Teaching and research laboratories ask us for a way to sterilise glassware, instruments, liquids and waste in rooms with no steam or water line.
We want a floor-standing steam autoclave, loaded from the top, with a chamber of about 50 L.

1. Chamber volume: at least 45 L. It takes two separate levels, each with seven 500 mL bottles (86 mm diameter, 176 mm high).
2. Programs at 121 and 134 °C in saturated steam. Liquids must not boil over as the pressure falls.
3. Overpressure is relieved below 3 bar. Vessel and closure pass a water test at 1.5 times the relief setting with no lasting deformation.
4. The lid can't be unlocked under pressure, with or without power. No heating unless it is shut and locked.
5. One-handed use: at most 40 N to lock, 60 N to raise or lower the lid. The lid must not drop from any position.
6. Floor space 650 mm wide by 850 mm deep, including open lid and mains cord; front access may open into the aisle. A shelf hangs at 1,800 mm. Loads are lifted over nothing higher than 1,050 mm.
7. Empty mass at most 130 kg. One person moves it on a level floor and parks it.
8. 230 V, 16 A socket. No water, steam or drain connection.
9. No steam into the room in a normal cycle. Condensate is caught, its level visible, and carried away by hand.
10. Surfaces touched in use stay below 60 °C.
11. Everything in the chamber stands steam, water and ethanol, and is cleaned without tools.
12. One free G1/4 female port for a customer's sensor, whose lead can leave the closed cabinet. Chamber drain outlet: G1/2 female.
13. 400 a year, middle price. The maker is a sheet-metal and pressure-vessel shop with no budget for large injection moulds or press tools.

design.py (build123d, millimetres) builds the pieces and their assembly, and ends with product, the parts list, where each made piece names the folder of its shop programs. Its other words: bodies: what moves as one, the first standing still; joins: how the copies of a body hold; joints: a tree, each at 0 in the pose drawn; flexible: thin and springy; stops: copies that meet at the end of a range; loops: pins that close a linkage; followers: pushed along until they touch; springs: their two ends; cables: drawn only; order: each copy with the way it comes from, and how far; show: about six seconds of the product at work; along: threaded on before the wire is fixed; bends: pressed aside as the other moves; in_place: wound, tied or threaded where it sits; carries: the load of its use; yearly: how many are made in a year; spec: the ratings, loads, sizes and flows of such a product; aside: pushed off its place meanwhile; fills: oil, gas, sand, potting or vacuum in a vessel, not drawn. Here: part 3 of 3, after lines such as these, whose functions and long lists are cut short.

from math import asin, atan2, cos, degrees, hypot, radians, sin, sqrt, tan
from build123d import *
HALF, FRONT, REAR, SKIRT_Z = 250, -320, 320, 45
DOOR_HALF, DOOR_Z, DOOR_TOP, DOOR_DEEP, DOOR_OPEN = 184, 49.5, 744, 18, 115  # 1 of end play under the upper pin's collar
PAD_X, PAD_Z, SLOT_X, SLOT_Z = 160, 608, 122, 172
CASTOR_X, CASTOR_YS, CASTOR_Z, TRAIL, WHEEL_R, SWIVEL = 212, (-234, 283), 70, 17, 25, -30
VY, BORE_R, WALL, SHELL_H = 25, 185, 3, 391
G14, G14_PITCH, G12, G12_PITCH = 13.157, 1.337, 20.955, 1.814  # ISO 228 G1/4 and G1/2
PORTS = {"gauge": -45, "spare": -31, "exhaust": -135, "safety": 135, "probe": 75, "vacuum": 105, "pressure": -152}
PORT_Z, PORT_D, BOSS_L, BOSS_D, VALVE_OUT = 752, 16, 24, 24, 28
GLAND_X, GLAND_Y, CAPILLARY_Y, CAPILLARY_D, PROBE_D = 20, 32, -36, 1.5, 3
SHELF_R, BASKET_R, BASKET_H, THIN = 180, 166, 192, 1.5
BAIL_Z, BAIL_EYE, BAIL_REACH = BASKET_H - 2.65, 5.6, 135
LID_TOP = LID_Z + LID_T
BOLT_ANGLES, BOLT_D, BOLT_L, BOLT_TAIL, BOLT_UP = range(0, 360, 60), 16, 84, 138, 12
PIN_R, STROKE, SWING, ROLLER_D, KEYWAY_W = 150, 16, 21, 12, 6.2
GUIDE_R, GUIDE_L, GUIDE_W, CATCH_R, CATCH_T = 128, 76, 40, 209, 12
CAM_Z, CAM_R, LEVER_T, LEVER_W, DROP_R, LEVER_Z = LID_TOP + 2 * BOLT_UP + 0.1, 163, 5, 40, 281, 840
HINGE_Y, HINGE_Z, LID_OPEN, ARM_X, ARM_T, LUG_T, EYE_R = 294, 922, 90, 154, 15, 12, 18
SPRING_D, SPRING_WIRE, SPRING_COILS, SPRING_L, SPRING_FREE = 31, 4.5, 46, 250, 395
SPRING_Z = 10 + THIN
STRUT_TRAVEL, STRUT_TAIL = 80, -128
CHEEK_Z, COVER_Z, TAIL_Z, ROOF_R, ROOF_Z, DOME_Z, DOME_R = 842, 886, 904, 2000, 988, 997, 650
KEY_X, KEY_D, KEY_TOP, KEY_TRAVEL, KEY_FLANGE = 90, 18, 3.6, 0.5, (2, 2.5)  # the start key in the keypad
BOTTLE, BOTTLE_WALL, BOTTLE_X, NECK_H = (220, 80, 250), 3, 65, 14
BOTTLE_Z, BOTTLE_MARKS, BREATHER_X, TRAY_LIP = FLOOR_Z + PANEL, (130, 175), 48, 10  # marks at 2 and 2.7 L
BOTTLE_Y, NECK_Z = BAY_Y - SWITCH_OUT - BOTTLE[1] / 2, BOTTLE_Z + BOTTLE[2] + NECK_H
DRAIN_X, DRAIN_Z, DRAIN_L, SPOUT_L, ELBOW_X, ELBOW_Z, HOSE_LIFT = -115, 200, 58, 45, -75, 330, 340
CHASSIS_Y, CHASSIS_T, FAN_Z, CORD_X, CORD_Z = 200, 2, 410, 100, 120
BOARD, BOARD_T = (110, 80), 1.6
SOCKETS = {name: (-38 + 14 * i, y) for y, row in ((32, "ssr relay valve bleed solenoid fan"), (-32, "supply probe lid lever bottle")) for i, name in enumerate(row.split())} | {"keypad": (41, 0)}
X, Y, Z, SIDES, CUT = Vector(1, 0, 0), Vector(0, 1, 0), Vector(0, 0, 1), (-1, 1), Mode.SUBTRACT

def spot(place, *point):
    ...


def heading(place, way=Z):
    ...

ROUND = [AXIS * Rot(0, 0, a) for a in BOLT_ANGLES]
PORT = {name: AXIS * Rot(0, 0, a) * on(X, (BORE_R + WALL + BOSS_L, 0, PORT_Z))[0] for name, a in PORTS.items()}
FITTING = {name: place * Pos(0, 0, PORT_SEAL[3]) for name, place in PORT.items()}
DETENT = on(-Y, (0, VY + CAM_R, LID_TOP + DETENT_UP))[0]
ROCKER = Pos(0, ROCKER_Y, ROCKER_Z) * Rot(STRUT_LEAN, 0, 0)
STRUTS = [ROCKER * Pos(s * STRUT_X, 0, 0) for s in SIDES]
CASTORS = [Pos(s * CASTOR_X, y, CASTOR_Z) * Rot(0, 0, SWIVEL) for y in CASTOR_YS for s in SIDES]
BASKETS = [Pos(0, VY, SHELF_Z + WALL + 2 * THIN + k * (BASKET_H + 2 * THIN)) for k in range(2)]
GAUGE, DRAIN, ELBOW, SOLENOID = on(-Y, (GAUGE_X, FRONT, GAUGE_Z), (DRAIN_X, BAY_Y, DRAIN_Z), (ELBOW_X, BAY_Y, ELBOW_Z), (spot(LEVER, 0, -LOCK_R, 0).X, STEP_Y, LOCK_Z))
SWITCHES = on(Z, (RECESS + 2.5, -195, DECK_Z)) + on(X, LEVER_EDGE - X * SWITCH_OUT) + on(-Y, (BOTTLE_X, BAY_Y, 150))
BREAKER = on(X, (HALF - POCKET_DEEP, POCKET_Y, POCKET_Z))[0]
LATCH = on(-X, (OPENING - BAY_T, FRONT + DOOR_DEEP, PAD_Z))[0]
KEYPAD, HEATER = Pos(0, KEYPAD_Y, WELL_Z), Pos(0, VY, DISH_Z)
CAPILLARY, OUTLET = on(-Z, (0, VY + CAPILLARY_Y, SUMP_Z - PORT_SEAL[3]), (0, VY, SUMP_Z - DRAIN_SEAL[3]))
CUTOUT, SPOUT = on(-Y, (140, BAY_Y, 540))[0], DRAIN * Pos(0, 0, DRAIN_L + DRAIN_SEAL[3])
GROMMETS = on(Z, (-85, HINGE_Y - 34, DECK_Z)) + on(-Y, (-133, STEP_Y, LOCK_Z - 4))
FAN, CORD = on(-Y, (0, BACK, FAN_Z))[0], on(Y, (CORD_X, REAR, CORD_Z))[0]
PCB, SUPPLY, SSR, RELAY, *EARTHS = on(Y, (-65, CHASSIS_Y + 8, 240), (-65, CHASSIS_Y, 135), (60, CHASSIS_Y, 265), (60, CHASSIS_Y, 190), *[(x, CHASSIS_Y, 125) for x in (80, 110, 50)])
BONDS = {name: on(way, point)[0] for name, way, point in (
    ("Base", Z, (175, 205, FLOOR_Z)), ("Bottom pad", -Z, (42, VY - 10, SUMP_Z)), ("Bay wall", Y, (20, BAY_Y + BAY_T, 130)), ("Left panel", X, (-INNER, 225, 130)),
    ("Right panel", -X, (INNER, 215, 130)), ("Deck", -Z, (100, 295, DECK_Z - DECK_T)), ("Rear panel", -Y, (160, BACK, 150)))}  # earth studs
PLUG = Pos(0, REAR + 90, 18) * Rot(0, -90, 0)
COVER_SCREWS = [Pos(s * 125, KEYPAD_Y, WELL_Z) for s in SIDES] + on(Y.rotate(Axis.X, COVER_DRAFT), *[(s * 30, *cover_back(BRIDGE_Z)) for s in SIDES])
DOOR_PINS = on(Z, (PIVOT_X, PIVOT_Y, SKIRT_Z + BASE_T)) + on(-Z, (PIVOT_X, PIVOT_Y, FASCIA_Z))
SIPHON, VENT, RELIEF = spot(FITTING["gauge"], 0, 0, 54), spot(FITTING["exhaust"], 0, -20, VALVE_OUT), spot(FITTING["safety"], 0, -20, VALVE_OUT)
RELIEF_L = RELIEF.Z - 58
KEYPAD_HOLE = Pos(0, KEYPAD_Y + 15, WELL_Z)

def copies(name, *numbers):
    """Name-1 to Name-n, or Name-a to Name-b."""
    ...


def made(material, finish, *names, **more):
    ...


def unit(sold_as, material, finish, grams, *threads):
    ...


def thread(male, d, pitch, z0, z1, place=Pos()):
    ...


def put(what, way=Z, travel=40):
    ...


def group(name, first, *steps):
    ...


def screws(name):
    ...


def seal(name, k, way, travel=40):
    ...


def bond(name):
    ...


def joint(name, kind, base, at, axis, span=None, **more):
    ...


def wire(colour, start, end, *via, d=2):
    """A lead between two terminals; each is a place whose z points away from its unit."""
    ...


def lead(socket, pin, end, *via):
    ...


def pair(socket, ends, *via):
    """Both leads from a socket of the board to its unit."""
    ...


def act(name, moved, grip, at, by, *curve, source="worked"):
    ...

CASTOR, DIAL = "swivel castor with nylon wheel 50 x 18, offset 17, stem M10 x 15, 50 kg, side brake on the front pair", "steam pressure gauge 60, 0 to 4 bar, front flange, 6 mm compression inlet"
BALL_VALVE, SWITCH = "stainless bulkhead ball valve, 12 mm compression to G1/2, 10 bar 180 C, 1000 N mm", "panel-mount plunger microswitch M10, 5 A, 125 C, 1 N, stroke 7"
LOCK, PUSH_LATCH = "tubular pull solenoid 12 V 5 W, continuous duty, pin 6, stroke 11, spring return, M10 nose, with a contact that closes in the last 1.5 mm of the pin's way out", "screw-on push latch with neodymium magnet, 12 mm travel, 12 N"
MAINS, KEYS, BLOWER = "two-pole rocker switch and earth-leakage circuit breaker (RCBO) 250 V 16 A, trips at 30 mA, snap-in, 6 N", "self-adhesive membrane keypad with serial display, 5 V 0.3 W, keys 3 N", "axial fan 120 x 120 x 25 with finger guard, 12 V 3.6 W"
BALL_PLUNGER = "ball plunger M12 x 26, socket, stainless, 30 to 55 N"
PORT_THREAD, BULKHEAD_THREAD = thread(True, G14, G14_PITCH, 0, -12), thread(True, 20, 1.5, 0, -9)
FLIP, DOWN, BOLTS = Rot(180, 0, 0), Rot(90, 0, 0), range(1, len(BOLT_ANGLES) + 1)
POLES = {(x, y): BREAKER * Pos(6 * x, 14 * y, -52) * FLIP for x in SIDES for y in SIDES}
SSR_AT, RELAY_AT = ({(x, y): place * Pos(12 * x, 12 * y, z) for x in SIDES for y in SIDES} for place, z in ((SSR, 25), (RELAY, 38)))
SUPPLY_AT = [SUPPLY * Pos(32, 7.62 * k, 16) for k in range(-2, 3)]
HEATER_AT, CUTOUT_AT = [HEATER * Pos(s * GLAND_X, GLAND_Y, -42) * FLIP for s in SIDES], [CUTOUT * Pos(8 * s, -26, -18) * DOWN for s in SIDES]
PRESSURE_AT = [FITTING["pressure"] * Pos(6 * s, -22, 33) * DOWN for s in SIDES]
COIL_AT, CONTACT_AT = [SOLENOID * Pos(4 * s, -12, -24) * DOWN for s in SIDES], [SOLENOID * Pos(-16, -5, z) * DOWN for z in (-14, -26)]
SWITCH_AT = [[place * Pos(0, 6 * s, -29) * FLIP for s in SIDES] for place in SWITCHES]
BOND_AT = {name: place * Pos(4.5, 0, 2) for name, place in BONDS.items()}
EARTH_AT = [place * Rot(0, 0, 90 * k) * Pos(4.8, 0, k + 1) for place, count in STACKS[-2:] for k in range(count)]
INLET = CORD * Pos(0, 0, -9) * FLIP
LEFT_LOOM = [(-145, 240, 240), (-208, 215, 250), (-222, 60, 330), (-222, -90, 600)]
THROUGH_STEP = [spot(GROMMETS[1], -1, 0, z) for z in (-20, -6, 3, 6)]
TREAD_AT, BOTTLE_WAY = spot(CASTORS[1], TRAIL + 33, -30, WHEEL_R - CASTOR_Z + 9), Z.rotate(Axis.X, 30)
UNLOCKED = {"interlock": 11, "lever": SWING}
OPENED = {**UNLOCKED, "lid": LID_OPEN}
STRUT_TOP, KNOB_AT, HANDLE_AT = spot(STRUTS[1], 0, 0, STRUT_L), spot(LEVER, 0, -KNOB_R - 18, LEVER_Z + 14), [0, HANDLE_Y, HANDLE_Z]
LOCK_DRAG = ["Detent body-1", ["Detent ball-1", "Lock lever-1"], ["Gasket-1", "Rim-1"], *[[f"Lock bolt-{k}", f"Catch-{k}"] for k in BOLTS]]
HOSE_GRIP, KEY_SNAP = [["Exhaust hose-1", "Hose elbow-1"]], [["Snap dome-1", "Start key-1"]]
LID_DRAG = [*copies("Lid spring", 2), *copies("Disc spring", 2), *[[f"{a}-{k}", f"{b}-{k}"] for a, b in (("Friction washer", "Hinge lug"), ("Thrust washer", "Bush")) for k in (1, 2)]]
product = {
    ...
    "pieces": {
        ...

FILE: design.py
        **made("stainless steel 17-4PH", "stainless steel", "Lock bolt"),
        **made("brass C360", "brass", "Bolt guide", "Cam pivot"),
        **made("bronze CuSn12", "bronze", "Bush"),
        **made("spring steel", "zinc steel", "Lid spring"),
        **made("silicone", "#d9b38c rubber", "Gasket", "Packing"),
        **made("rubber EPDM", "black rubber", "Probe flap", "Deck collar"),
        **made("PTFE", "white plastic", "Guide sleeve"),
        **made("PP", "#6b7075 plastic", "Bottle"),
        **made("PC-ABS V0", "#c4c4d6 paint", "Cover"),
        **made("PC-ABS V0", "#1f66bd plastic", "Insert"),
        **made("ABS", "#63666b plastic", "Push pad"),
        **made("PA12", "#f7931e plastic", "Knob"),
        **made("FR4", "green", "Controller board"),
        "Castor head": unit(CASTOR, "zinc steel", "zinc steel", 37, thread(True, 10, 1.5, 0, 15)),
        "Castor fork": unit(CASTOR, "zinc steel", "zinc steel", 62),
        "Castor wheel": unit(CASTOR, "PA6", "#b9b8b0 plastic", 32),
        "Castor pedal": unit(CASTOR, "zinc steel", "zinc steel", 10),
        "Gauge case": unit(DIAL, "stainless steel", "chrome", 140),
        "Gauge dial": unit(DIAL, "aluminium", "white paint", 4),
        "Gauge pointer": unit(DIAL, "aluminium", "black paint", 0.4),
        "Heater": unit("tubular immersion heater 230 V 3000 W, ring 230, glands M14", "stainless steel", "stainless steel", 450,
                       *[thread(True, 14, 1.5, 0, -22, Pos(s * GLAND_X, GLAND_Y, 0)) for s in SIDES]),
        **{f"{name} seal {piece}": unit(f"bonded seal {size}, stainless with EPDM for steam, 150 C", *look) for name, size in (("Heater", "M14"), ("Port", "G1/4"), ("Drain", "G1/2"))
           for piece, *look in (("ring", "stainless steel", "stainless steel", 2), ("lip", "rubber EPDM", "black rubber", 0.2))},
        "Thermal break": unit("silicone foam strip 9 x 2, adhesive on both faces, 200 C", "silicone foam", "grey rubber", 12),
        "Vacuum breaker": unit("steam vacuum breaker G1/4 with air filter and PTFE disc, opens at 3 mbar, 10 bar 180 C", "stainless steel", "stainless steel", 45, PORT_THREAD),
        "Thermal cut-out": unit("capillary thermal cut-out 170 C, 250 V 16 A, fail-safe, manual reset, M10 nose", "phenolic plastic", "white plastic", 70, thread(True, 10, 0.75, -1.5, 7)),
        "Cut-out phial": unit("stainless phial 4 x 80 on a capillary 1.5 x 700, supplied on its head", "stainless steel", "stainless steel", 12),
        "Phial band": unit("stainless tie band 4.6 x 0.3", "stainless steel", "stainless steel", 0.5) | {"flexible": True},
        "Terminal boot": unit("silicone insulating boot 8 to 3 mm, 200 C", "silicone", "red rubber", 1.5),
        "Pressure switch": unit("diaphragm pressure switch G1/4 for steam, normally closed, open above 20 mbar, proof 8 bar, 150 C, 2 A", "stainless steel", "stainless steel", 150, PORT_THREAD),
        "Lid insulation": unit("melamine foam board 10 mm, foil on both faces, 180 C", "melamine foam", "aluminium", 45),
        **{f"{name} union": unit(f"bored-through compression fitting G1/4 to {d} mm{sold}", "stainless steel", "stainless steel", 35, PORT_THREAD)
           for name, d, sold in (("Probe", PROBE_D, ""), ("Capillary", CAPILLARY_D, ", supplied captive on the capillary"))},
        "Insulation": unit("foil-faced glass wool mat 20 mm, with tie wires", "glass wool felt", "aluminium", 520),
        "Gauge union": unit("compression fitting G1/4 to 6 mm", "stainless steel", "stainless steel", 35, PORT_THREAD),
        "Drain union": unit("compression fitting G1/2 to 12 mm", "stainless steel", "stainless steel", 75, thread(True, G12, G12_PITCH, 0, -12)),
        "Port plug": unit("hexagon blanking screw G1/4", "stainless steel", "stainless steel", 28, PORT_THREAD),
        "Probe": unit("mineral-insulated temperature probe Pt1000, sheath 3 mm, angled 60 x 60", "stainless steel", "stainless steel", 6),
        "Exhaust valve": unit("twin steam solenoid valve 2/2, normally closed, seats 3 and 0.8, swivel stud G1/4 to 10 mm compression, 12 V 8 W and 4 W, 6 bar 160 C",
                              "stainless steel", "stainless steel", 430, PORT_THREAD),
        "Safety valve": unit("spring safety relief valve, angle, swivel stud G1/4 to 10 mm compression, set to 2.55 bar", "stainless steel", "stainless steel", 190, PORT_THREAD),
        "Hose elbow": unit("bulkhead elbow, 10 mm compression to hose barb 10", "stainless steel", "stainless steel", 130, BULKHEAD_THREAD),
        "Exhaust hose": unit("silicone hose 10 x 14", "silicone", "#d9825b rubber", 48),
        "Hose clip": unit("spring band hose clip 14, with finger ears", "stainless spring steel", "stainless steel", 3) | {"flexible": True},
        "Drain spout": unit("extension nipple G1/2 male to female, 45 long", "stainless steel", "stainless steel", 140, thread(True, G12, G12_PITCH, 0, -12), thread(False, G12, G12_PITCH, SPOUT_L, SPOUT_L - 12)),
        "Drain plug": unit("knurled blanking screw G1/2 with captive EPDM seal, 10 bar 150 C", "stainless steel", "stainless steel", 75, thread(True, G12, G12_PITCH, 0, -9)),
        "Detent body": unit(BALL_PLUNGER, "stainless steel", "stainless steel", 16, thread(True, 12, 1.75, -0.3, -26.3)),
        "Detent ball": unit(BALL_PLUNGER, "hardened stainless steel", "stainless steel", 2),
        "Drain valve": unit(BALL_VALVE, "stainless steel", "stainless steel", 260, BULKHEAD_THREAD, thread(False, G12, G12_PITCH, DRAIN_L, DRAIN_L - 12)),
        "Drain handle": unit(BALL_VALVE, "stainless steel", "red paint", 40),
        "Bulkhead nut": unit("locknut M20 x 1.5", "brass", "nickel", 10, thread(False, 20, 1.5, 0, 5)),
        "Switch body": unit(SWITCH, "PBT", "black plastic", 14, thread(True, 10, 0.75, -1.5, 7)),
        "Switch plunger": unit(SWITCH, "stainless steel", "stainless steel", 1),
        "Solenoid": unit(LOCK, "zinc steel", "zinc steel", 85, thread(True, 10, 0.75, -1.5, 5)),
        "Solenoid pin": unit(LOCK, "stainless steel", "stainless steel", 5),
        "Panel nut": unit("panel nut M10 x 0.75", "brass", "nickel", 2, thread(False, 10, 0.75, 0, 3)),
        "Latch holder": unit(PUSH_LATCH, "ABS", "grey plastic", 10),
        "Latch plunger": unit(PUSH_LATCH, "acetal", "white plastic", 2),
        "Latch magnet": unit(PUSH_LATCH, "neodymium magnet", "nickel", 1),
        "Breaker": unit(MAINS, "PA6 V0", "light grey plastic", 45),
        "Breaker rocker": unit(MAINS, "PA6 V0", "light grey plastic", 4),
        "Keypad": unit(KEYS, "PET", "#d5d8e4 plastic", 45),
        "Start key": unit(KEYS, "PET", "#d5d8e4 plastic", 0.5),
        "Snap dome": unit(KEYS, "stainless spring steel", "stainless steel", 0.06) | {"flexible": True},
        "Solid-state relay": unit("zero-crossing solid-state relay 250 V 25 A, input 12 V", "aluminium", "white plastic", 105),
        "Cut-out relay": unit("flange-mount power relay 250 V 25 A, coil 12 V 1.9 W", "PBT V0", "black plastic", 90),
        "Power supply": unit("enclosed power supply 12 V 25 W, 2.1 A, 78 x 51 x 28", "aluminium", "aluminium", 160, *[thread(False, 3, 0.5, 0, 4, Pos(s * 27.5, 0, 0)) for s in SIDES]),
        "Fan frame": unit(BLOWER, "PBT", "black plastic", 100),
        "Fan rotor": unit(BLOWER, "PBT", "dark grey plastic", 70),
        "Cable gland": unit("cable gland M20 x 1.5 with strain relief, cable 7 to 13 mm", "PA6", "light grey plastic", 13, BULKHEAD_THREAD),
        "Grommet": unit("split rubber grommet 5 x 16 x 1.5", "rubber EPDM", "black rubber", 1),
        "Mains plug": unit("straight earthed mains plug 250 V 16 A, moulded on its cord", "PVC", "black plastic", 60),
        "Earth terminal": unit("ring terminal M4", "copper", "tin", 0.5),
        "Lock washer": unit("toothed lock washer DIN 6798 M4", "stainless steel", "stainless steel", 0.2),
        "Hinge screw": unit("shoulder screw ISO 7379 16 x 30, M12 x 18", "stainless steel", "stainless steel", 95, thread(True, 12, 1.75, -32.8, -48)),
        "Hinge nut": unit("thin all-metal self-locking nut M12", "stainless steel", "stainless steel", 12, thread(False, 12, 1.75, 0, 8)),
        "Disc spring": unit("stainless disc spring 31.5 x 16.3 x 1.25, free height 2.15", "stainless spring steel", "stainless steel", 5.6),
        "Friction washer": unit("bronze thrust washer 16 x 30 x 1.5", "bronze", "bronze", 6.6),
        "Cam roller": unit("sintered bronze bush 6 x 12 x 5", "sintered bronze", "bronze", 3),
        "Roller clip": {"bought": "DIN6799 4", "material": "stainless spring steel", "finish": "stainless steel"},
        "Shoulder screw": unit("shoulder screw ISO 7379 10 x 20, M8 x 13, with locking patch", "alloy steel 12.9", "blackened steel", 26.6, thread(True, 8, 1.25, -22.8, -33)),
        "Bonding stud": unit("capacitor-discharge weld stud M4 x 8", "stainless steel", "stainless steel", 0.8, thread(True, 4, 0.7, 1, 9)),
        "Fan screw": unit("self-tapping fan screw 5 x 12", "stainless steel", "stainless steel", 2.5, thread(True, 5, -2, 0, -12)),
        "Handle spacer": unit("round spacer 3 long, bore 6.4, outside 10", "stainless steel", "stainless steel", 1),
        # the grooves' ridges stand 0.25 to 0.4 over the hole; the pins are drawn plain
        "Drive pin": unit("half-length grooved pin 6 x 25 with neck, DIN 1469 B", "stainless steel A1", "stainless steel", 5.5),
        **{name: unit(f"headless grooved pin {size}", "stainless steel A1", "stainless steel", grams) for name, size, grams in (
            ("Post pin", "4 x 12, ISO 8741", 1.2), ("Stop pin", "10 x 26, ISO 8741", 16), ("Rocker pin", "10 x 30, ISO 8741", 18), ("Seat pin", "5 x 28, ISO 8742", 4))},
        **{name: {"bought": size, "material": "stainless steel A2", "finish": "stainless steel"} for name, size in {
            "Heater nut": "ISO4035 M14x1.5", "Earth stud": "STUD M4x12", "Earth nut": "ISO4032 M4", "Weld nut": "ISO4032 M4", "Standoff": "STANDOFF M3x10", "Clinch nut": "CLINCH M5",
            "Sheet screw": "TAPPING 4.2x9.5", "Tapping screw": "TAPPING 2.9x13", "Bezel screw": "TAPPING 2.9x6.5", "Small screw": "ISO7045 M3x5", "Rim screw": "ISO4762 M8x16",
            "Supply screw": "ISO7045 M3x4",  # may enter the supply by 2 at most
            "Lid screw": "ISO4762 M6x30", "Machine screw": "ISO7045 M4x10", "Handle screw": "ISO4762 M6x20",
            "Long screw": "ISO4762 M6x40", "Seat washer": "ISO7089 M16", "Thrust washer": "ISO7089 M16", "Hinge washer": "ISO7089 M12"}.items()},
    },
    "bodies": {
        "frame": ["Base-1"],
        "lid": ["Lid-1", "Gasket-1", "Cross bar-1", "Cover bridge-1", "Cam pivot-1", "Long screw-5", "Cover-1", "Lid insulation-1", "Insert-1", "Handle bar-1", "Keypad-1", "Snap dome-1",
                *copies("Bolt guide", 6), *copies("Lid screw", 12), *copies("Machine screw", 4), *copies("Machine screw", 11, 12), "Detent block-1", "Detent body-1",
                *[c for name in ("Hinge arm", "Handle arm", "Handle spacer", "Handle screw", "Shoulder screw", "Stop pin",
                                 "Hinge screw", "Disc spring", "Thrust washer", "Friction washer", "Hinge washer", "Hinge nut") for c in copies(name, 2)]],
        "lever": ["Lock lever-1", "Knob-1", *copies("Tapping screw", 2)],
        **{f"bolt {k}": [f"Lock bolt-{k}", f"Drive pin-{k}", f"Cam roller-{k}", f"Roller clip-{k}"] for k in BOLTS},
        "rocker": ["Rocker bar-1", *copies("Bush", 3, 4), *copies("Rocker pin", 2), *copies("Lid spring", 2)],
        "struts": [*copies("Strut rod", 2), *copies("Seat pin", 4), *copies("Seat washer", 2), *copies("Guide sleeve", 2)],
        "door": ["Door-1", "Strike-1", "Push pad-1"],
        "interlock": ["Solenoid pin-1"], "latch": ["Latch plunger-1", "Latch magnet-1"], "drain": ["Drain handle-1"], "pointer": ["Gauge pointer-1"], "fan": ["Fan rotor-1"],
        "power": ["Breaker rocker-1"], "start": ["Start key-1"], "bottle": ["Bottle-1", "Packing-1"], "hose": ["Exhaust hose-1", "Hose clip-1"],
        "detent": ["Detent ball-1"], "drain plug": ["Drain plug-1"],
        **{f"switch {k}": [f"Switch plunger-{k}"] for k in (1, 2, 3)},
        **{f"basket {k}": [f"Basket floor-{k}", f"Basket wall-{k}", f"Basket rim-{k}"] for k in (1, 2)},
        **{f"bail {k}": [f"Bail-{k}"] for k in (1, 2)},
        **{f"{body} {k}": [f"Castor {piece}-{k}"] for body, piece, n in (("swivel", "fork", 4), ("wheel", "wheel", 4), ("brake", "pedal", 2)) for k in range(1, n + 1)},
    },
    "joins": [
        # MIG on the frame, spot welds on thin sheet, TIG on vessel, lid, baskets and nuts, capacitor discharge for studs
        *[[c, "Base-1", "weld"] for c in copies("Castor beam", 2) + copies("Weld nut", 6)], ["Bottle tray-1", "Bay wall-1", "weld"],
        *[[f"Bonding stud-{k}", f"{name}-1", "weld"] for k, name in enumerate(BONDS, 1)],
        *[[f"{end} upright-{k}", other, "weld"] for end in ("Front", "Rear") for k, rail in ((1, "Left rail-1"), (2, "Right rail-1")) for other in ("Base-1", rail)],
        ["Switch pocket-1", "Right panel-1", "weld"], ["Drip hood-1", "Switch pocket-1", "weld"], ["Strike-1", "Door-1", "weld"], ["Switch bracket-1", "Deck-1", "weld"],
        ["Bottom pad-1", "Dished bottom-1", "weld"], ["Shelf ring-1", "Dished bottom-1", "weld"],
        *[[c, "Shell-1", "weld"] for c in ["Dished bottom-1", "Rim-1", *copies("Port boss", len(PORTS))]],
        *[[c, "Rim-1", "weld"] for c in copies("Catch", 6)],
        *[[c, "Lid-1", "weld"] for c in copies("Hinge arm", 2) + copies("Handle arm", 2) + ["Cover bridge-1", "Detent block-1"]], *[["Cross bar-1", c, "weld"] for c in copies("Handle arm", 2)],
        *[[f"Basket {piece}-{k}", f"Basket wall-{k}", "weld"] for piece in ("floor", "rim") for k in (1, 2)],
        *[[f"{a}-{k}", f"{b}-{k}", "press"] for a, b in (("Bush", "Hinge lug"), ("Stop pin", "Hinge arm"), ("Seat pin", "Strut rod"), ("Guide sleeve", "Strut rod")) for k in (1, 2)],
        *[[c, "Rocker bar-1", "press"] for c in copies("Bush", 3, 4) + copies("Rocker pin", 2)],
        *[[f"Drive pin-{k}", f"Lock bolt-{k}", "press"] for k in BOLTS], *[[f"Roller clip-{k}", f"Drive pin-{k}", "snap"] for k in BOLTS],
        *[[f"Seat pin-{k + 2}", f"Strut rod-{k}", "press"] for k in (1, 2)], *[[c, "Heater-1", "press"] for c in copies("Terminal boot", 2)],
        *[[c, "Left post-1", "press"] for c in copies("Post pin", 3)], *[[c, "Right post-1", "press"] for c in copies("Post pin", 4, 6)],
        *[[c, "Chassis-1", "press"] for c in copies("Earth stud", 3) + copies("Standoff", 4)],
        ["Clinch nut-1", "Base-1", "press"], ["Clinch nut-2", "Fascia-1", "press"], ["Gasket-1", "Lid-1", "press"], ["Packing-1", "Bottle-1", "press"],
        # castor stems, door pins and the M6 screws are set with threadlocker, which is no join here
        # each fitting's nut swages a ferrule onto its pipe, and can be undone
        *[[f"{a} pipe-1", f"{b}-1", "crimp"] for a, b in (("Gauge", "Gauge union"), ("Gauge", "Gauge case"), ("Exhaust", "Exhaust valve"), ("Exhaust", "Hose elbow"),
                                                         ("Drain", "Drain union"), ("Drain", "Drain valve"), ("Relief", "Safety valve"))],
        ["Probe-1", "Probe union-1", "crimp"], ["Cut-out phial-1", "Capillary union-1", "crimp"], ["Hose clip-1", "Exhaust hose-1", "clamp"],
        *[[band, c, "tie"] for band in copies("Phial band", 2) for c in ("Heater-1", "Cut-out phial-1")], *[["Lid insulation-1", c, "glue"] for c in copies("Hinge arm", 2) + copies("Handle arm", 2)],
        *[[c, "Deck-1", "glue"] for c in copies("Deck collar", 2)], ["Push pad-1", "Door-1", "glue"], ["Keypad-1", "Cover-1", "glue"], ["Probe flap-1", "Right panel-1", "glue"], ["Latch magnet-1", "Latch plunger-1", "glue"],
        ["Breaker-1", "Switch pocket-1", "snap"], *[[c, "Deck-1", "snap"] for c in copies("Grommet", 2)], *[["Thermal break-1", c, "glue"] for c in ("Rim-1", "Deck-1")],
        ["Insulation-1", "Shell-1", "tie"], ["Heater cover-1", "Shelf ring-1", "rests"], ["Strainer-1", "Bottom pad-1", "rests"],
    ],
    "joints": [
        joint("interlock", "slide", "frame", SOLENOID.position, Y, [0, 11]),
        joint("lid", "hinge", "frame", [0, HINGE_Y, HINGE_Z], -X, [0, LID_OPEN], after=UNLOCKED, holds_by=["Friction washer-2", "Hinge lug-2"]),
        joint("lever", "hinge", "lid", [0, VY, CAM_Z], Z, [0, SWING], after={"interlock": 11}, holds_by=["Detent ball-1", "Lock lever-1"]),
        joint("detent", "slide", "lid", DETENT.position, -Y, [-2.3, 0.2]),
        *[joint(f"bolt {k}", "slide", "lid", spot(place, GUIDE_R, 0, LID_TOP + BOLT_UP), heading(place, -X), [0, STROKE]) for k, place in zip(BOLTS, ROUND)],
        joint("rocker", "hinge", "frame", ROCKER.position, X),
        joint("struts", "slide", "rocker", STRUTS[1].position, heading(ROCKER), [0, STRUT_TRAVEL]),
        joint("door", "hinge", "frame", DOOR_PINS[0].position, -Z, [-0.3, DOOR_OPEN], holds_by=["Latch magnet-1", "Strike-1"]),  # pushed in, it trips the latch
        joint("latch", "slide", "frame", spot(LATCH, 10, 0, 13), -Y, [-2, 12]),
        joint("drain", "hinge", "frame", spot(DRAIN, 0, 0, 30), Z, [0, 90], after={"door": 90}, holds_by=["Drain handle-1", "Drain valve-1"]),

        joint("hose", "slide", "frame", [BOTTLE_X, BOTTLE_Y, NECK_Z], Z, [0, HOSE_LIFT], comes_out=True, after={"door": 90}, holds_by="hand"),  # in use it stays on its barb and bends out of the bottle
        joint("bottle", "slide", "frame", [BOTTLE_X, BOTTLE_Y, BOTTLE_Z], BOTTLE_WAY, [0, 800], loose=True, after={"door": 90, "hose": HOSE_LIFT}),
        joint("drain plug", "screw", "frame", spot(SPOUT, 0, 0, SPOUT_L), -Y, [0, 1800], pitch=G12_PITCH, comes_out=True, after={"door": 90}),
        joint("pointer", "hinge", "frame", GAUGE.position, Y, [0, 270], holds_by="load"),
        joint("fan", "hinge", "frame", FAN.position, Y),
        joint("power", "hinge", "frame", BREAKER.position, Y, [0, 20], holds_by=["Breaker rocker-1", "Breaker-1"]),
        joint("start", "slide", "lid", spot(KEYPAD, KEY_X, 0, 2), -Z, [0, KEY_TRAVEL]),
        *[joint(f"switch {k}", "slide", "frame", place.position, heading(place), [-3.5, 3.5]) for k, place in enumerate(SWITCHES, 1)],
        joint("basket 2", "slide", "frame", BASKETS[1].position, Z, [0, 1350], loose=True, after=OPENED),
        joint("basket 1", "slide", "frame", BASKETS[0].position, Z, [0, 1180], loose=True, after={**OPENED, "basket 2": 1350}),
        joint("bail 2", "hinge", "basket 2", spot(BASKETS[1], 0, 0, BAIL_Z), -X, [0, 180], holds_by="hand", after=OPENED),
        joint("bail 1", "hinge", "basket 1", spot(BASKETS[0], 0, 0, BAIL_Z), -X, [0, 180], holds_by="hand", after={**OPENED, "basket 2": 1350}),
        *[joint(f"swivel {k}", "hinge", "frame", place.position, Z) for k, place in enumerate(CASTORS, 1)],
        *[joint(f"wheel {k}", "hinge", f"swivel {k}", spot(place, TRAIL, 0, WHEEL_R - CASTOR_Z), heading(place, Y)) for k, place in enumerate(CASTORS, 1)],
        *[joint(f"brake {k}", "hinge", f"swivel {k}", spot(place, TRAIL, 0, WHEEL_R - CASTOR_Z), heading(place, Y), [0, 15], after={f"swivel {k}": outward},
                holds_by=[f"Castor pedal-{k}", f"Castor fork-{k}"]) for k, place, outward in zip((1, 2), CASTORS, (245, 65))],
    ],
    "stops": [{"joint": "lid", "at": LID_OPEN, "between": ["Stop pin-2", "Hinge lug-2"]},
              {"joint": "door", "at": DOOR_OPEN, "between": ["Door-1", "Left post-1"]},
              *[{"joint": f"bail {k}", "at": at, "between": [f"Bail-{k}", f"Basket rim-{k}"]} for k in (1, 2) for at in (0, 180)],
              *[{"joint": "lever", "at": at, "between": ["Lock lever-1", "Cam roller-1"]} for at in (0, SWING)]],
    "bends": HOSE_GRIP + KEY_SNAP,
    "loops": [{"between": ["struts", "lid"], "at": STRUT_TOP, "axis": X},
              *[{"between": ["lever", f"bolt {k}"], "type": "slot", "at": spot(place, PIN_R, 0, CAM_Z + 2), "axis": Z,
                 "along": heading(place, (X * PIN_R - (X * (PIN_R - STROKE)).rotate(Axis.Z, -SWING)).normalized())} for k, place in zip(BOLTS, ROUND)]],
    "followers": [{"joint": "latch", "between": ["Latch magnet-1", "Strike-1"], "toward": 1}, {"joint": "detent", "between": ["Detent ball-1", "Lock lever-1"], "toward": 1},
                  *[{"joint": f"switch {k}", "between": [f"Switch plunger-{k}", c], "toward": 1} for k, c in enumerate(("Handle arm-2", "Lock lever-1", "Bottle-1"), 1)]],
    "springs": [{"copy": f"Lid spring-{k}", "from": ["rocker", spot(place, 0, 0, SPRING_Z)], "to": ["struts", spot(place, 0, 0, SPRING_Z + SPRING_L)]} for k, place in enumerate(STRUTS, 1)],
    "cables": [  # tied to frame and lid; the ties are left out
        wire("black", PLUG * FLIP, CORD * Pos(0, 0, -9), (CORD_X, REAR + 70, 50), (CORD_X, REAR + 30, CORD_Z), d=9),
        # live: breaker, cut-out relay, solid-state relay, dry-heating cut-out, heater
        wire("brown", INLET, POLES[1, -1], (185, 225, 300), (178, 218, 660), d=3),
        wire("brown", POLES[1, 1], RELAY_AT[1, 1], (166, 216, 745), (168, 220, 660), (170, 250, 260), d=3),
        wire("brown", RELAY_AT[1, -1], SSR_AT[1, 1], d=3),
        wire("brown", SSR_AT[1, -1], CUTOUT_AT[1], (150, 225, 285), (165, 120, 300), (160, -170, 380), d=3),
        wire("brown", CUTOUT_AT[0], HEATER_AT[0], (135, -165, 380), (70, 60, 290), (0, 75, 285), (-GLAND_X, VY + GLAND_Y, 325), d=3),
        {**wire("grey", HEATER * Pos(0, CAPILLARY_Y, -45) * FLIP, CUTOUT * Pos(-16, -18, -10) * DOWN, (30, -100, 315), (115, -185, 400), d=CAPILLARY_D), "finish": "stainless steel"},  # the capillary
        # neutral and earth
        wire("blue", INLET, POLES[-1, -1], (195, 200, 300), (185, 190, 660), d=3),
        wire("blue", POLES[-1, 1], HEATER_AT[1], (166, 200, 745), (175, 180, 660), (170, 160, 340), (50, 85, 295), (GLAND_X, VY + GLAND_Y, 325), d=3),
        wire("green", INLET, EARTHS[0] * Pos(4.5, 0, 1), d=3),
        wire("green", EARTH_AT[-1], SUPPLY_AT[2]),
        *[wire("green", start, BOND_AT[name], *via, d=3) for start, (name, *via) in zip(EARTH_AT, (
            ("Base", (135, 238, 118)), ("Bottom pad", (135, 228, 118), (158, 200, 140), (80, 30, 290)), ("Bay wall", (135, 228, 112), (155, 190, 105)),
            ("Right panel", (140, 228, 122)), ("Left panel", (20, 255, 100), (-170, 240, 105)), ("Deck", (130, 290, 200), (125, 300, 700)), ("Rear panel",)))],
        # mains to the power supply, then the 12 V side
        wire("brown", RELAY_AT[1, 1], SUPPLY_AT[4]),
        wire("blue", POLES[-1, 1], SUPPLY_AT[3], (166, 204, 745), (175, 200, 660), (170, 262, 200)),
        *pair("supply", SUPPLY_AT[:2]),
        *pair("ssr", [SSR_AT[-1, s] for s in SIDES]),
        *pair("relay", [RELAY_AT[-1, s] for s in SIDES]),
        *pair("fan", [FAN * Pos(2 * s, -59, 25) for s in SIDES], (-20, 272, 300)),
        *pair("probe", [FITTING["probe"] * Pos(2 * s, 0, 28) for s in SIDES], (80, 285, 300), (90, 295, 500), (72, 298, 720)),
        *pair("valve", [FITTING["exhaust"] * Pos(3 * s, 40, VALVE_OUT + 16) for s in SIDES], *LEFT_LOOM, (-196, -155, 720), (-194, -166, 780)),
        *pair("bleed", [FITTING["exhaust"] * Pos(29 + 2 * s, 34, VALVE_OUT + 11) for s in SIDES], *LEFT_LOOM, (-192, -160, 690), (-168, -187, 765)),
        # the pressure switch lies in the solenoid's lead: no fault of board or probe frees the lever under pressure
        lead("solenoid", 0, PRESSURE_AT[0], *LEFT_LOOM),
        wire("red", PRESSURE_AT[1], COIL_AT[0], (-200, -135, 680), (-170, -178, 680), (-100, -186, 740), (-72, -188, 830), (-62, -205, 839), d=1.5),
        lead("solenoid", 1, COIL_AT[1], *LEFT_LOOM, (-175, -178, 660), (-95, -186, 740), (-66, -188, 830), (-56, -205, 839)),
        # lid switch, lever switch and the lock pin's contact lie in series with the cut-out relay's coil
        *pair("lid", SWITCH_AT[0], (150, 235, 170), (215, 60, 330), (215, -110, 480), (178, -186, 600), (186, -188, 800)),
        lead("lever", 0, SWITCH_AT[1][0], *LEFT_LOOM, (-175, -178, 670), (-118, -187, 740), (-125, -187, 835), *THROUGH_STEP),
        wire("red", SWITCH_AT[1][1], CONTACT_AT[0], *[p + X * 2 for p in THROUGH_STEP[::-1]], (-90, -220, 843), d=1.5),
        lead("lever", 1, CONTACT_AT[1], *LEFT_LOOM, (-175, -178, 665), (-108, -186, 740), (-84, -188, 830), (-76, -205, 841)),
        *pair("bottle", SWITCH_AT[2], (40, 262, 230), (150, 240, 200), (155, 120, 150)),
        {"d": 5, "finish": "grey silicone", "through": [
            ["frame", spot(PCB, *SOCKETS["keypad"], BOARD_T), Y], ["frame", [-75, 284, 400], Z], ["frame", [-80, 284, 600], Z], *[["frame", spot(GROMMETS[0], 0, 0, z), Z] for z in (-40, 8)],
            ["lid", [-50, HINGE_Y - 6, HINGE_Z], X], ["lid", [-25, 265, 953], -Y], ["lid", [0, -170, 953], -Y], ["lid", KEYPAD_HOLE.position, Z]]},
    ],
    "order": [
        {"put": ["Base-1"]}, put(copies("Castor beam", 2) + copies("Weld nut", 4), -Z), put(copies("Weld nut", 5, 6), -Y, 20),
        put(copies("Front upright", 2) + copies("Rear upright", 2)), put(["Left rail-1", "Right rail-1"]), *bond("Base"),
        put("Clinch nut-1", -Z), put("Door pin-1"),
        *[put([f"Castor {piece}-{k}" for piece in ("head", "fork", "wheel", "pedal")[:4 if k < 3 else 3]], -Z, 60) for k in (1, 2, 3, 4)],
        group("rocker", "Rocker bar-1", put(copies("Bush", 3, 4), heading(ROCKER))),
        {"put": ["@rocker"], "path": [Y * -30, X * 520]}, put("Rocker pin-1", -X), put("Rocker pin-2", X),
        group("vessel", "Shell-1", *[put(f"Port boss-{k}", heading(place)) for k, place in enumerate(PORT.values(), 1)],
              put("Dished bottom-1", -Z), put("Bottom pad-1", -Z), put("Shelf ring-1", Z, 450), put("Rim-1"), put(copies("Catch", 6)),
              *bond("Bottom pad"), put("Strainer-1", Z, 600), *[seal("Heater", k, Z, 600) for k in (1, 2)], put("Heater-1", Z, 620), put(copies("Heater nut", 2), -Z),
              put(copies("Terminal boot", 2), -Z), seal("Drain", 1, -Z), seal("Port", len(PORTS) + 1, -Z), put("Drain union-1", -Z), put("Capillary union-1", -Z),
              # the phial comes up through the union's port and its capillary is bent over by hand
              put("Cut-out phial-1", Z, 620), {"put": copies("Phial band", 2), "in_place": "tied"},
              *[seal("Port", k, heading(place)) for k, place in enumerate(PORT.values(), 1)],
              *[put(f"{name}-1", heading(place)) for name, place in zip(("Gauge union", "Port plug", "Exhaust valve", "Safety valve", "Probe union", "Vacuum breaker"), PORT.values())],
              {"put": ["Probe-1"], "path": [heading(PORT["probe"]) * -70, Z * 250]}, put("Relief pipe-1", -Z)),
        put("@vessel", Z, 850), *[{"put": copies("Rim screw", 2 + s, 3 + s), "path": [Z * -50, X * s * 60]} for s in SIDES], {"put": ["Insulation-1"], "in_place": "wound"},
        put("Pressure switch-1", heading(PORT["pressure"])), {"put": ["Gauge pipe-1"], "path": [heading(PORT["gauge"]) * 14, Y * -300]},
        {"put": ["Exhaust pipe-1", "Drain pipe-1"], "path": [Z * -20, Y * -400]},
        # draw studs hold the coils short until the shoulder screws are in; they are drawn short from the start
        *[group(f"strut {k}", f"Strut rod-{k}", put(f"Seat pin-{k}", X), put(f"Seat washer-{k}", -heading(ROCKER), 400), put(f"Guide sleeve-{k}", -heading(ROCKER), 400)) for k in (1, 2)],
        put(copies("Lid spring", 2), heading(ROCKER, Y), 100), *[put(f"@strut {k}", heading(ROCKER), 560) for k in (1, 2)], put("Seat pin-3", -X), put("Seat pin-4", X),
        group("electrics", "Chassis-1", put(copies("Earth stud", 3) + copies("Standoff", 4), -Y),
              put(["Controller board-1", "Power supply-1", "Solid-state relay-1", "Cut-out relay-1"], Y, 60), *[put(c, Y) for c in copies("Earth terminal", 8, 16)],
              put(copies("Lock washer", 8, 10), Y), put(copies("Earth nut", 8, 10) + copies("Small screw", 4), Y), put(copies("Supply screw", 2), -Y), screws("relays")),
        put("@electrics", Y, 200), put(copies("Machine screw", 7, 8)),
        group("bay", "Bay wall-1", put("Bottle tray-1", -Y), *bond("Bay wall"), put(["Drain valve-1", "Drain handle-1"], -Y, 130), put("Hose elbow-1", -Y, 130), put(copies("Bulkhead nut", 2), Y),
              seal("Drain", 2, -Y), put("Drain spout-1", -Y), put("Drain plug-1", -Y), put("Thermal cut-out-1", Y), put("Panel nut-5", -Y),
              put(["Switch body-3", "Switch plunger-3"], Y), put("Panel nut-3", -Y), put(["Latch holder-1", "Latch plunger-1", "Latch magnet-1"], -X), screws("latch")),
        put("@bay", -Y, 200), put(copies("Machine screw", 5, 6)),
        group("left post", "Left post-1", put(copies("Post pin", 3), Y)), put("@left post", -X, 100), screws("left bay"),
        group("right post", "Right post-1", put(copies("Post pin", 4, 6), Y)), put("@right post", X, 100), screws("right bay"),
        group("bottle", "Bottle-1", put("Packing-1")), put("@bottle", BOTTLE_WAY, 260),
        group("hose", "Exhaust hose-1", put("Hose clip-1", -Z)), {"put": ["@hose"], "path": [Z * HOSE_LIFT, Y * -150]},
        group("door", "Door-1", put("Strike-1", Y), put("Push pad-1", -Y)), {"put": ["@door"], "path": [Z * 12, Y * -60]},
        group("fascia", "Fascia-1", put("Clinch nut-2", Z, 90), put("Door pin-2", -Z)), put("@fascia", Z, 120), screws("left fascia"), screws("right fascia"),
        put(["Gauge case-1", "Gauge dial-1", "Gauge pointer-1"], -Y, 70), put(copies("Bezel screw", 3), -Y),
        group("deck", "Deck-1", put("Switch bracket-1"), *bond("Deck"), put("Grommet-1"), put("Grommet-2", -Y), put(["Switch body-1", "Switch plunger-1"], -Z), put("Panel nut-1"),
              put(["Switch body-2", "Switch plunger-2"], -X), put("Panel nut-2", X), put(["Solenoid-1", "Solenoid pin-1"], Y), put("Panel nut-4", -Y)),
        put("Thermal break-1", Z, 80), put("@deck", Z, 150), screws("ledge"), {"put": ["Heater cover-1"], "path": [Z * 60, Y * -3, Z * 500]},
        *[step for k in (1, 2) for step in (group(f"basket {k}", f"Basket wall-{k}", put(f"Basket floor-{k}", -Z), put(f"Bail-{k}"), put(f"Basket rim-{k}")), put(f"@basket {k}", Z, 560))],
        *[group(f"bolt {k}", f"Lock bolt-{k}", put(f"Drive pin-{k}"), put(f"Cam roller-{k}"), put(f"Roller clip-{k}", heading(place, -X)),
                put(f"Bolt guide-{k}", heading(place, X), 90)) for k, place in zip(BOLTS, ROUND)],
        *[group(f"lug {k}", f"Hinge lug-{k}", put(f"Bush-{k}", X * s)) for k, s in enumerate(SIDES, 1)],
        group("lid", "Lid-1", put(copies("Hinge arm", 2) + copies("Handle arm", 2)), put("Cross bar-1"), put(["Cover bridge-1", "Detent block-1"]), put("Stop pin-1", -X), put("Stop pin-2", X),
              put("Gasket-1", -Z), put(["Detent body-1", "Detent ball-1"], Y),
              *[put(name.format(k), X * s * way, 60) for k, s in enumerate(SIDES, 1) for way, names in (
                  (1, ("Friction washer-{}", "@lug {}", "Thrust washer-{}", "Disc spring-{}", "Hinge screw-{}")), (-1, ("Hinge washer-{}", "Hinge nut-{}"))) for name in names]),
        put(copies("Lug shim", 2)), put(copies("Deck collar", 2)), put("@lid", Z, 100), {"put": copies("Long screw", 4), "path": [Z * -50, Y * 120]},
        *[{"put": [f"@bolt {k}"], "path": [heading(place, -X) * STROKE, Z * 80]} for k, place in zip(BOLTS, ROUND)], put(copies("Lid screw", 12)),
        group("lever", "Lock lever-1", put("Knob-1"), put(copies("Tapping screw", 2), -Z)),
        {"put": ["@lever"], "path": [Z * 22, Y * -450], "aside": {"Solenoid pin-1": [0, 11, 0]}}, put("Cam pivot-1"), put("Long screw-5", Z, 50),
        put("Shoulder screw-1", X), put("Shoulder screw-2", -X),  # once the lock has been tried and the shims are right
        put("Insert-1", Z, 130), put(["Handle spacer-1", "Machine screw-11"], X), put(["Handle spacer-2", "Machine screw-12"], -X),
        put("Handle bar-1", -Y), put("Handle screw-1", -X), put("Handle screw-2", X),
        put("Lid insulation-1"), put("Cover-1", Z, 160),
        put(copies("Machine screw", 2)), put(copies("Machine screw", 3, 4), heading(COVER_SCREWS[2])), put(["Keypad-1", "Snap dome-1", "Start key-1"]),
        group("left side", "Left panel-1", *bond("Left panel")), group("pocket", "Switch pocket-1", put("Drip hood-1", -X)),
        group("right side", "Right panel-1", put("@pocket", -X), *bond("Right panel"), put("Probe flap-1", -X), put(["Breaker-1", "Breaker rocker-1"], X, 70)),
        {"put": ["@left side"], "path": [Y * 8, X * -100]}, {"put": ["@right side"], "path": [Y * 8, X * 100]},
        group("rear", "Rear panel-1", *bond("Rear panel"), put(["Fan frame-1", "Fan rotor-1"], -Y), put(copies("Fan screw", 4), Y), put("Cable gland-1", Y), put("Bulkhead nut-3", -Y)),
        put("@rear", Y, 80), screws("rear"), put(copies("Machine screw", 9, 10), Y), put("Mains plug-1"),
    ],
    "show": [{"move": {"interlock": 11}, "seconds": 0.2}, {"move": {"lever": SWING}, "seconds": 0.6}, {"move": {"lid": LID_OPEN}, "seconds": 1.2},
             {"move": {"bail 2": 90}, "seconds": 0.3}, {"move": {"basket 2": 250}, "seconds": 0.7}, {"move": {"basket 2": 0}, "seconds": 0.7}, {"move": {"bail 2": 0}, "seconds": 0.3},
             {"move": {"lid": 0}, "seconds": 1}, {"move": {"lever": 0}, "seconds": 0.6}, {"move": {"interlock": 0, "start": KEY_TRAVEL}, "seconds": 0.2},
             {"move": {"pointer": 140, "start": 0}, "seconds": 0.8}],
    "carries": [{"on": ["Basket floor-1"], "newtons": 100}, {"on": ["Basket floor-2"], "newtons": 100}],
    "fills": [{"in": "Bottle-1", "of": "water", "litres": 2}],
    "spec": {
        "size": [2 * HALF, None, DOME_Z], "grams": 118000, "volts": 230, "watts": 3000, "bar": 2.55, "range_c": [45, 135], "hot": {"Heater-1": 150},
        "mates": [["Port boss-2", "G1/4"], ["Drain spout-1", "G1/2"]],
        "wetted": ["Shell-1", "Dished bottom-1", "Bottom pad-1", "Rim-1", "Lid-1", "Gasket-1", "Heater cover-1", "Strainer-1", "Basket wall-1", "Basket floor-1", "Basket rim-1", "Bail-1",
                   "Shelf ring-1", "Port boss-1", "Heater-1", "Probe-1", "Cut-out phial-1", "Phial band-1", "Pressure switch-1", "Heater seal lip-1", "Port seal lip-1", "Drain seal lip-1"],
        "meets": ["water", "ethanol", "autoclave"],
        "loads": [{"in": "Shell-1", "bar": 2.55}, {"joint": "lever", "newtons": 200}, {"joint": "lid", "newtons": 130}],
        "work": [{"drive": "lever", "by": "hand", "out": "bolt 1", "travel": STROKE, "newtons": 150}],
        "flows": [{"of": "steam", "bar": 2.55, "in": spot(PORT["exhaust"], 0, 0, -BOSS_L), "out": [BOTTLE_X, BOTTLE_Y, BOTTLE_Z + 24], "bore": 6},
                  {"of": "steam", "bar": 2.8, "in": spot(PORT["safety"], 0, 0, -BOSS_L), "out": RELIEF - Z * (RELIEF_L - 5), "bore": 6},
                  {"of": "water", "bar": 2.55, "in": spot(OUTLET, 0, 0, -5), "out": spot(SPOUT, 0, 0, 25), "open": {"drain": 90}, "shut": {"drain": 0}, "bore": 8}],
        "acts": [
            act("tread on the brake", "brake 2", "Castor pedal-2", TREAD_AT, ["the brake's cam"], (0, 15), (10, 60), (15, 30), source="usual value"),
            act("switch on", "power", "Breaker rocker-1", spot(BREAKER, 0, -11, 7), ["Breaker-1"], (0, 2), (9, 6), (11, 1), (20, 4), source="usual value"),
            act("door", "door", "Door-1", [DOOR_HALF - 8, FRONT, PAD_Z + 30], ["Latch magnet-1"], (0, 0), (1.95, 0), (2, 12), (2.05, 10), (2.1, 7), (2.3, 3), (3, 0.5), (90, 0.5), source="usual value"),  # begins after the push on the pad
            act("pull off the hose", "hose", "Exhaust hose-1", [ELBOW_X, BOTTLE_Y, NECK_Z + 25], HOSE_GRIP, (0, 25), (16, 20), (24, 1), (HOSE_LIFT, 0.6)),  # with the clip pinched open
            act("take out the bottle", "bottle", "Bottle-1", [BOTTLE_X, BOTTLE_Y, NECK_Z - 7], [], (0, 24), (260, 24)),
            act("turn the drain valve", "drain", "Drain handle-1", spot(DRAIN, 0, 28, 30), [["Drain handle-1", "Drain valve-1"]], (0, 1000), (10, 700), (90, 700), source="usual value"),
            act("slide the lock knob", "lever", "Knob-1", KNOB_AT, LOCK_DRAG, (0, 20), (0.3, 25), (1.3, 5), (19.7, 5), (20.7, -11), (SWING, -9)),
            act("raise the lid", "lid", "Handle bar-1", HANDLE_AT, LID_DRAG, (0, 35), (1, 14), (30, 23), (60, 24), (LID_OPEN, 2), source="worked; the gasket's cling is a usual value"),
            act("raise the bail", "bail 2", "Bail-2", spot(BASKETS[1], 30, -BAIL_REACH, BAIL_Z), [["Bail-2", "Basket wall-2"]], (0, 0.4), (90, 0.05)),
            act("lift", "basket 2", "Basket rim-2", spot(BASKETS[1], 0, BASKET_R - 5, BASKET_H), [], (0, 20), (330, 20)),  # empty; a user lifts it by its bail
            act("shut the lid", "lid", "Handle bar-1", HANDLE_AT, LID_DRAG, (LID_OPEN, 37), (60, 13), (30, 14), (1, 23), (0, 35)),
            act("key press", "start", "Start key-1", spot(KEYPAD, KEY_X, 0, KEY_TOP), KEY_SNAP, (0, 0.5), (0.3, 3), (0.4, 1.5), (KEY_TRAVEL, 3), source="usual value"),
        ],
    },
}
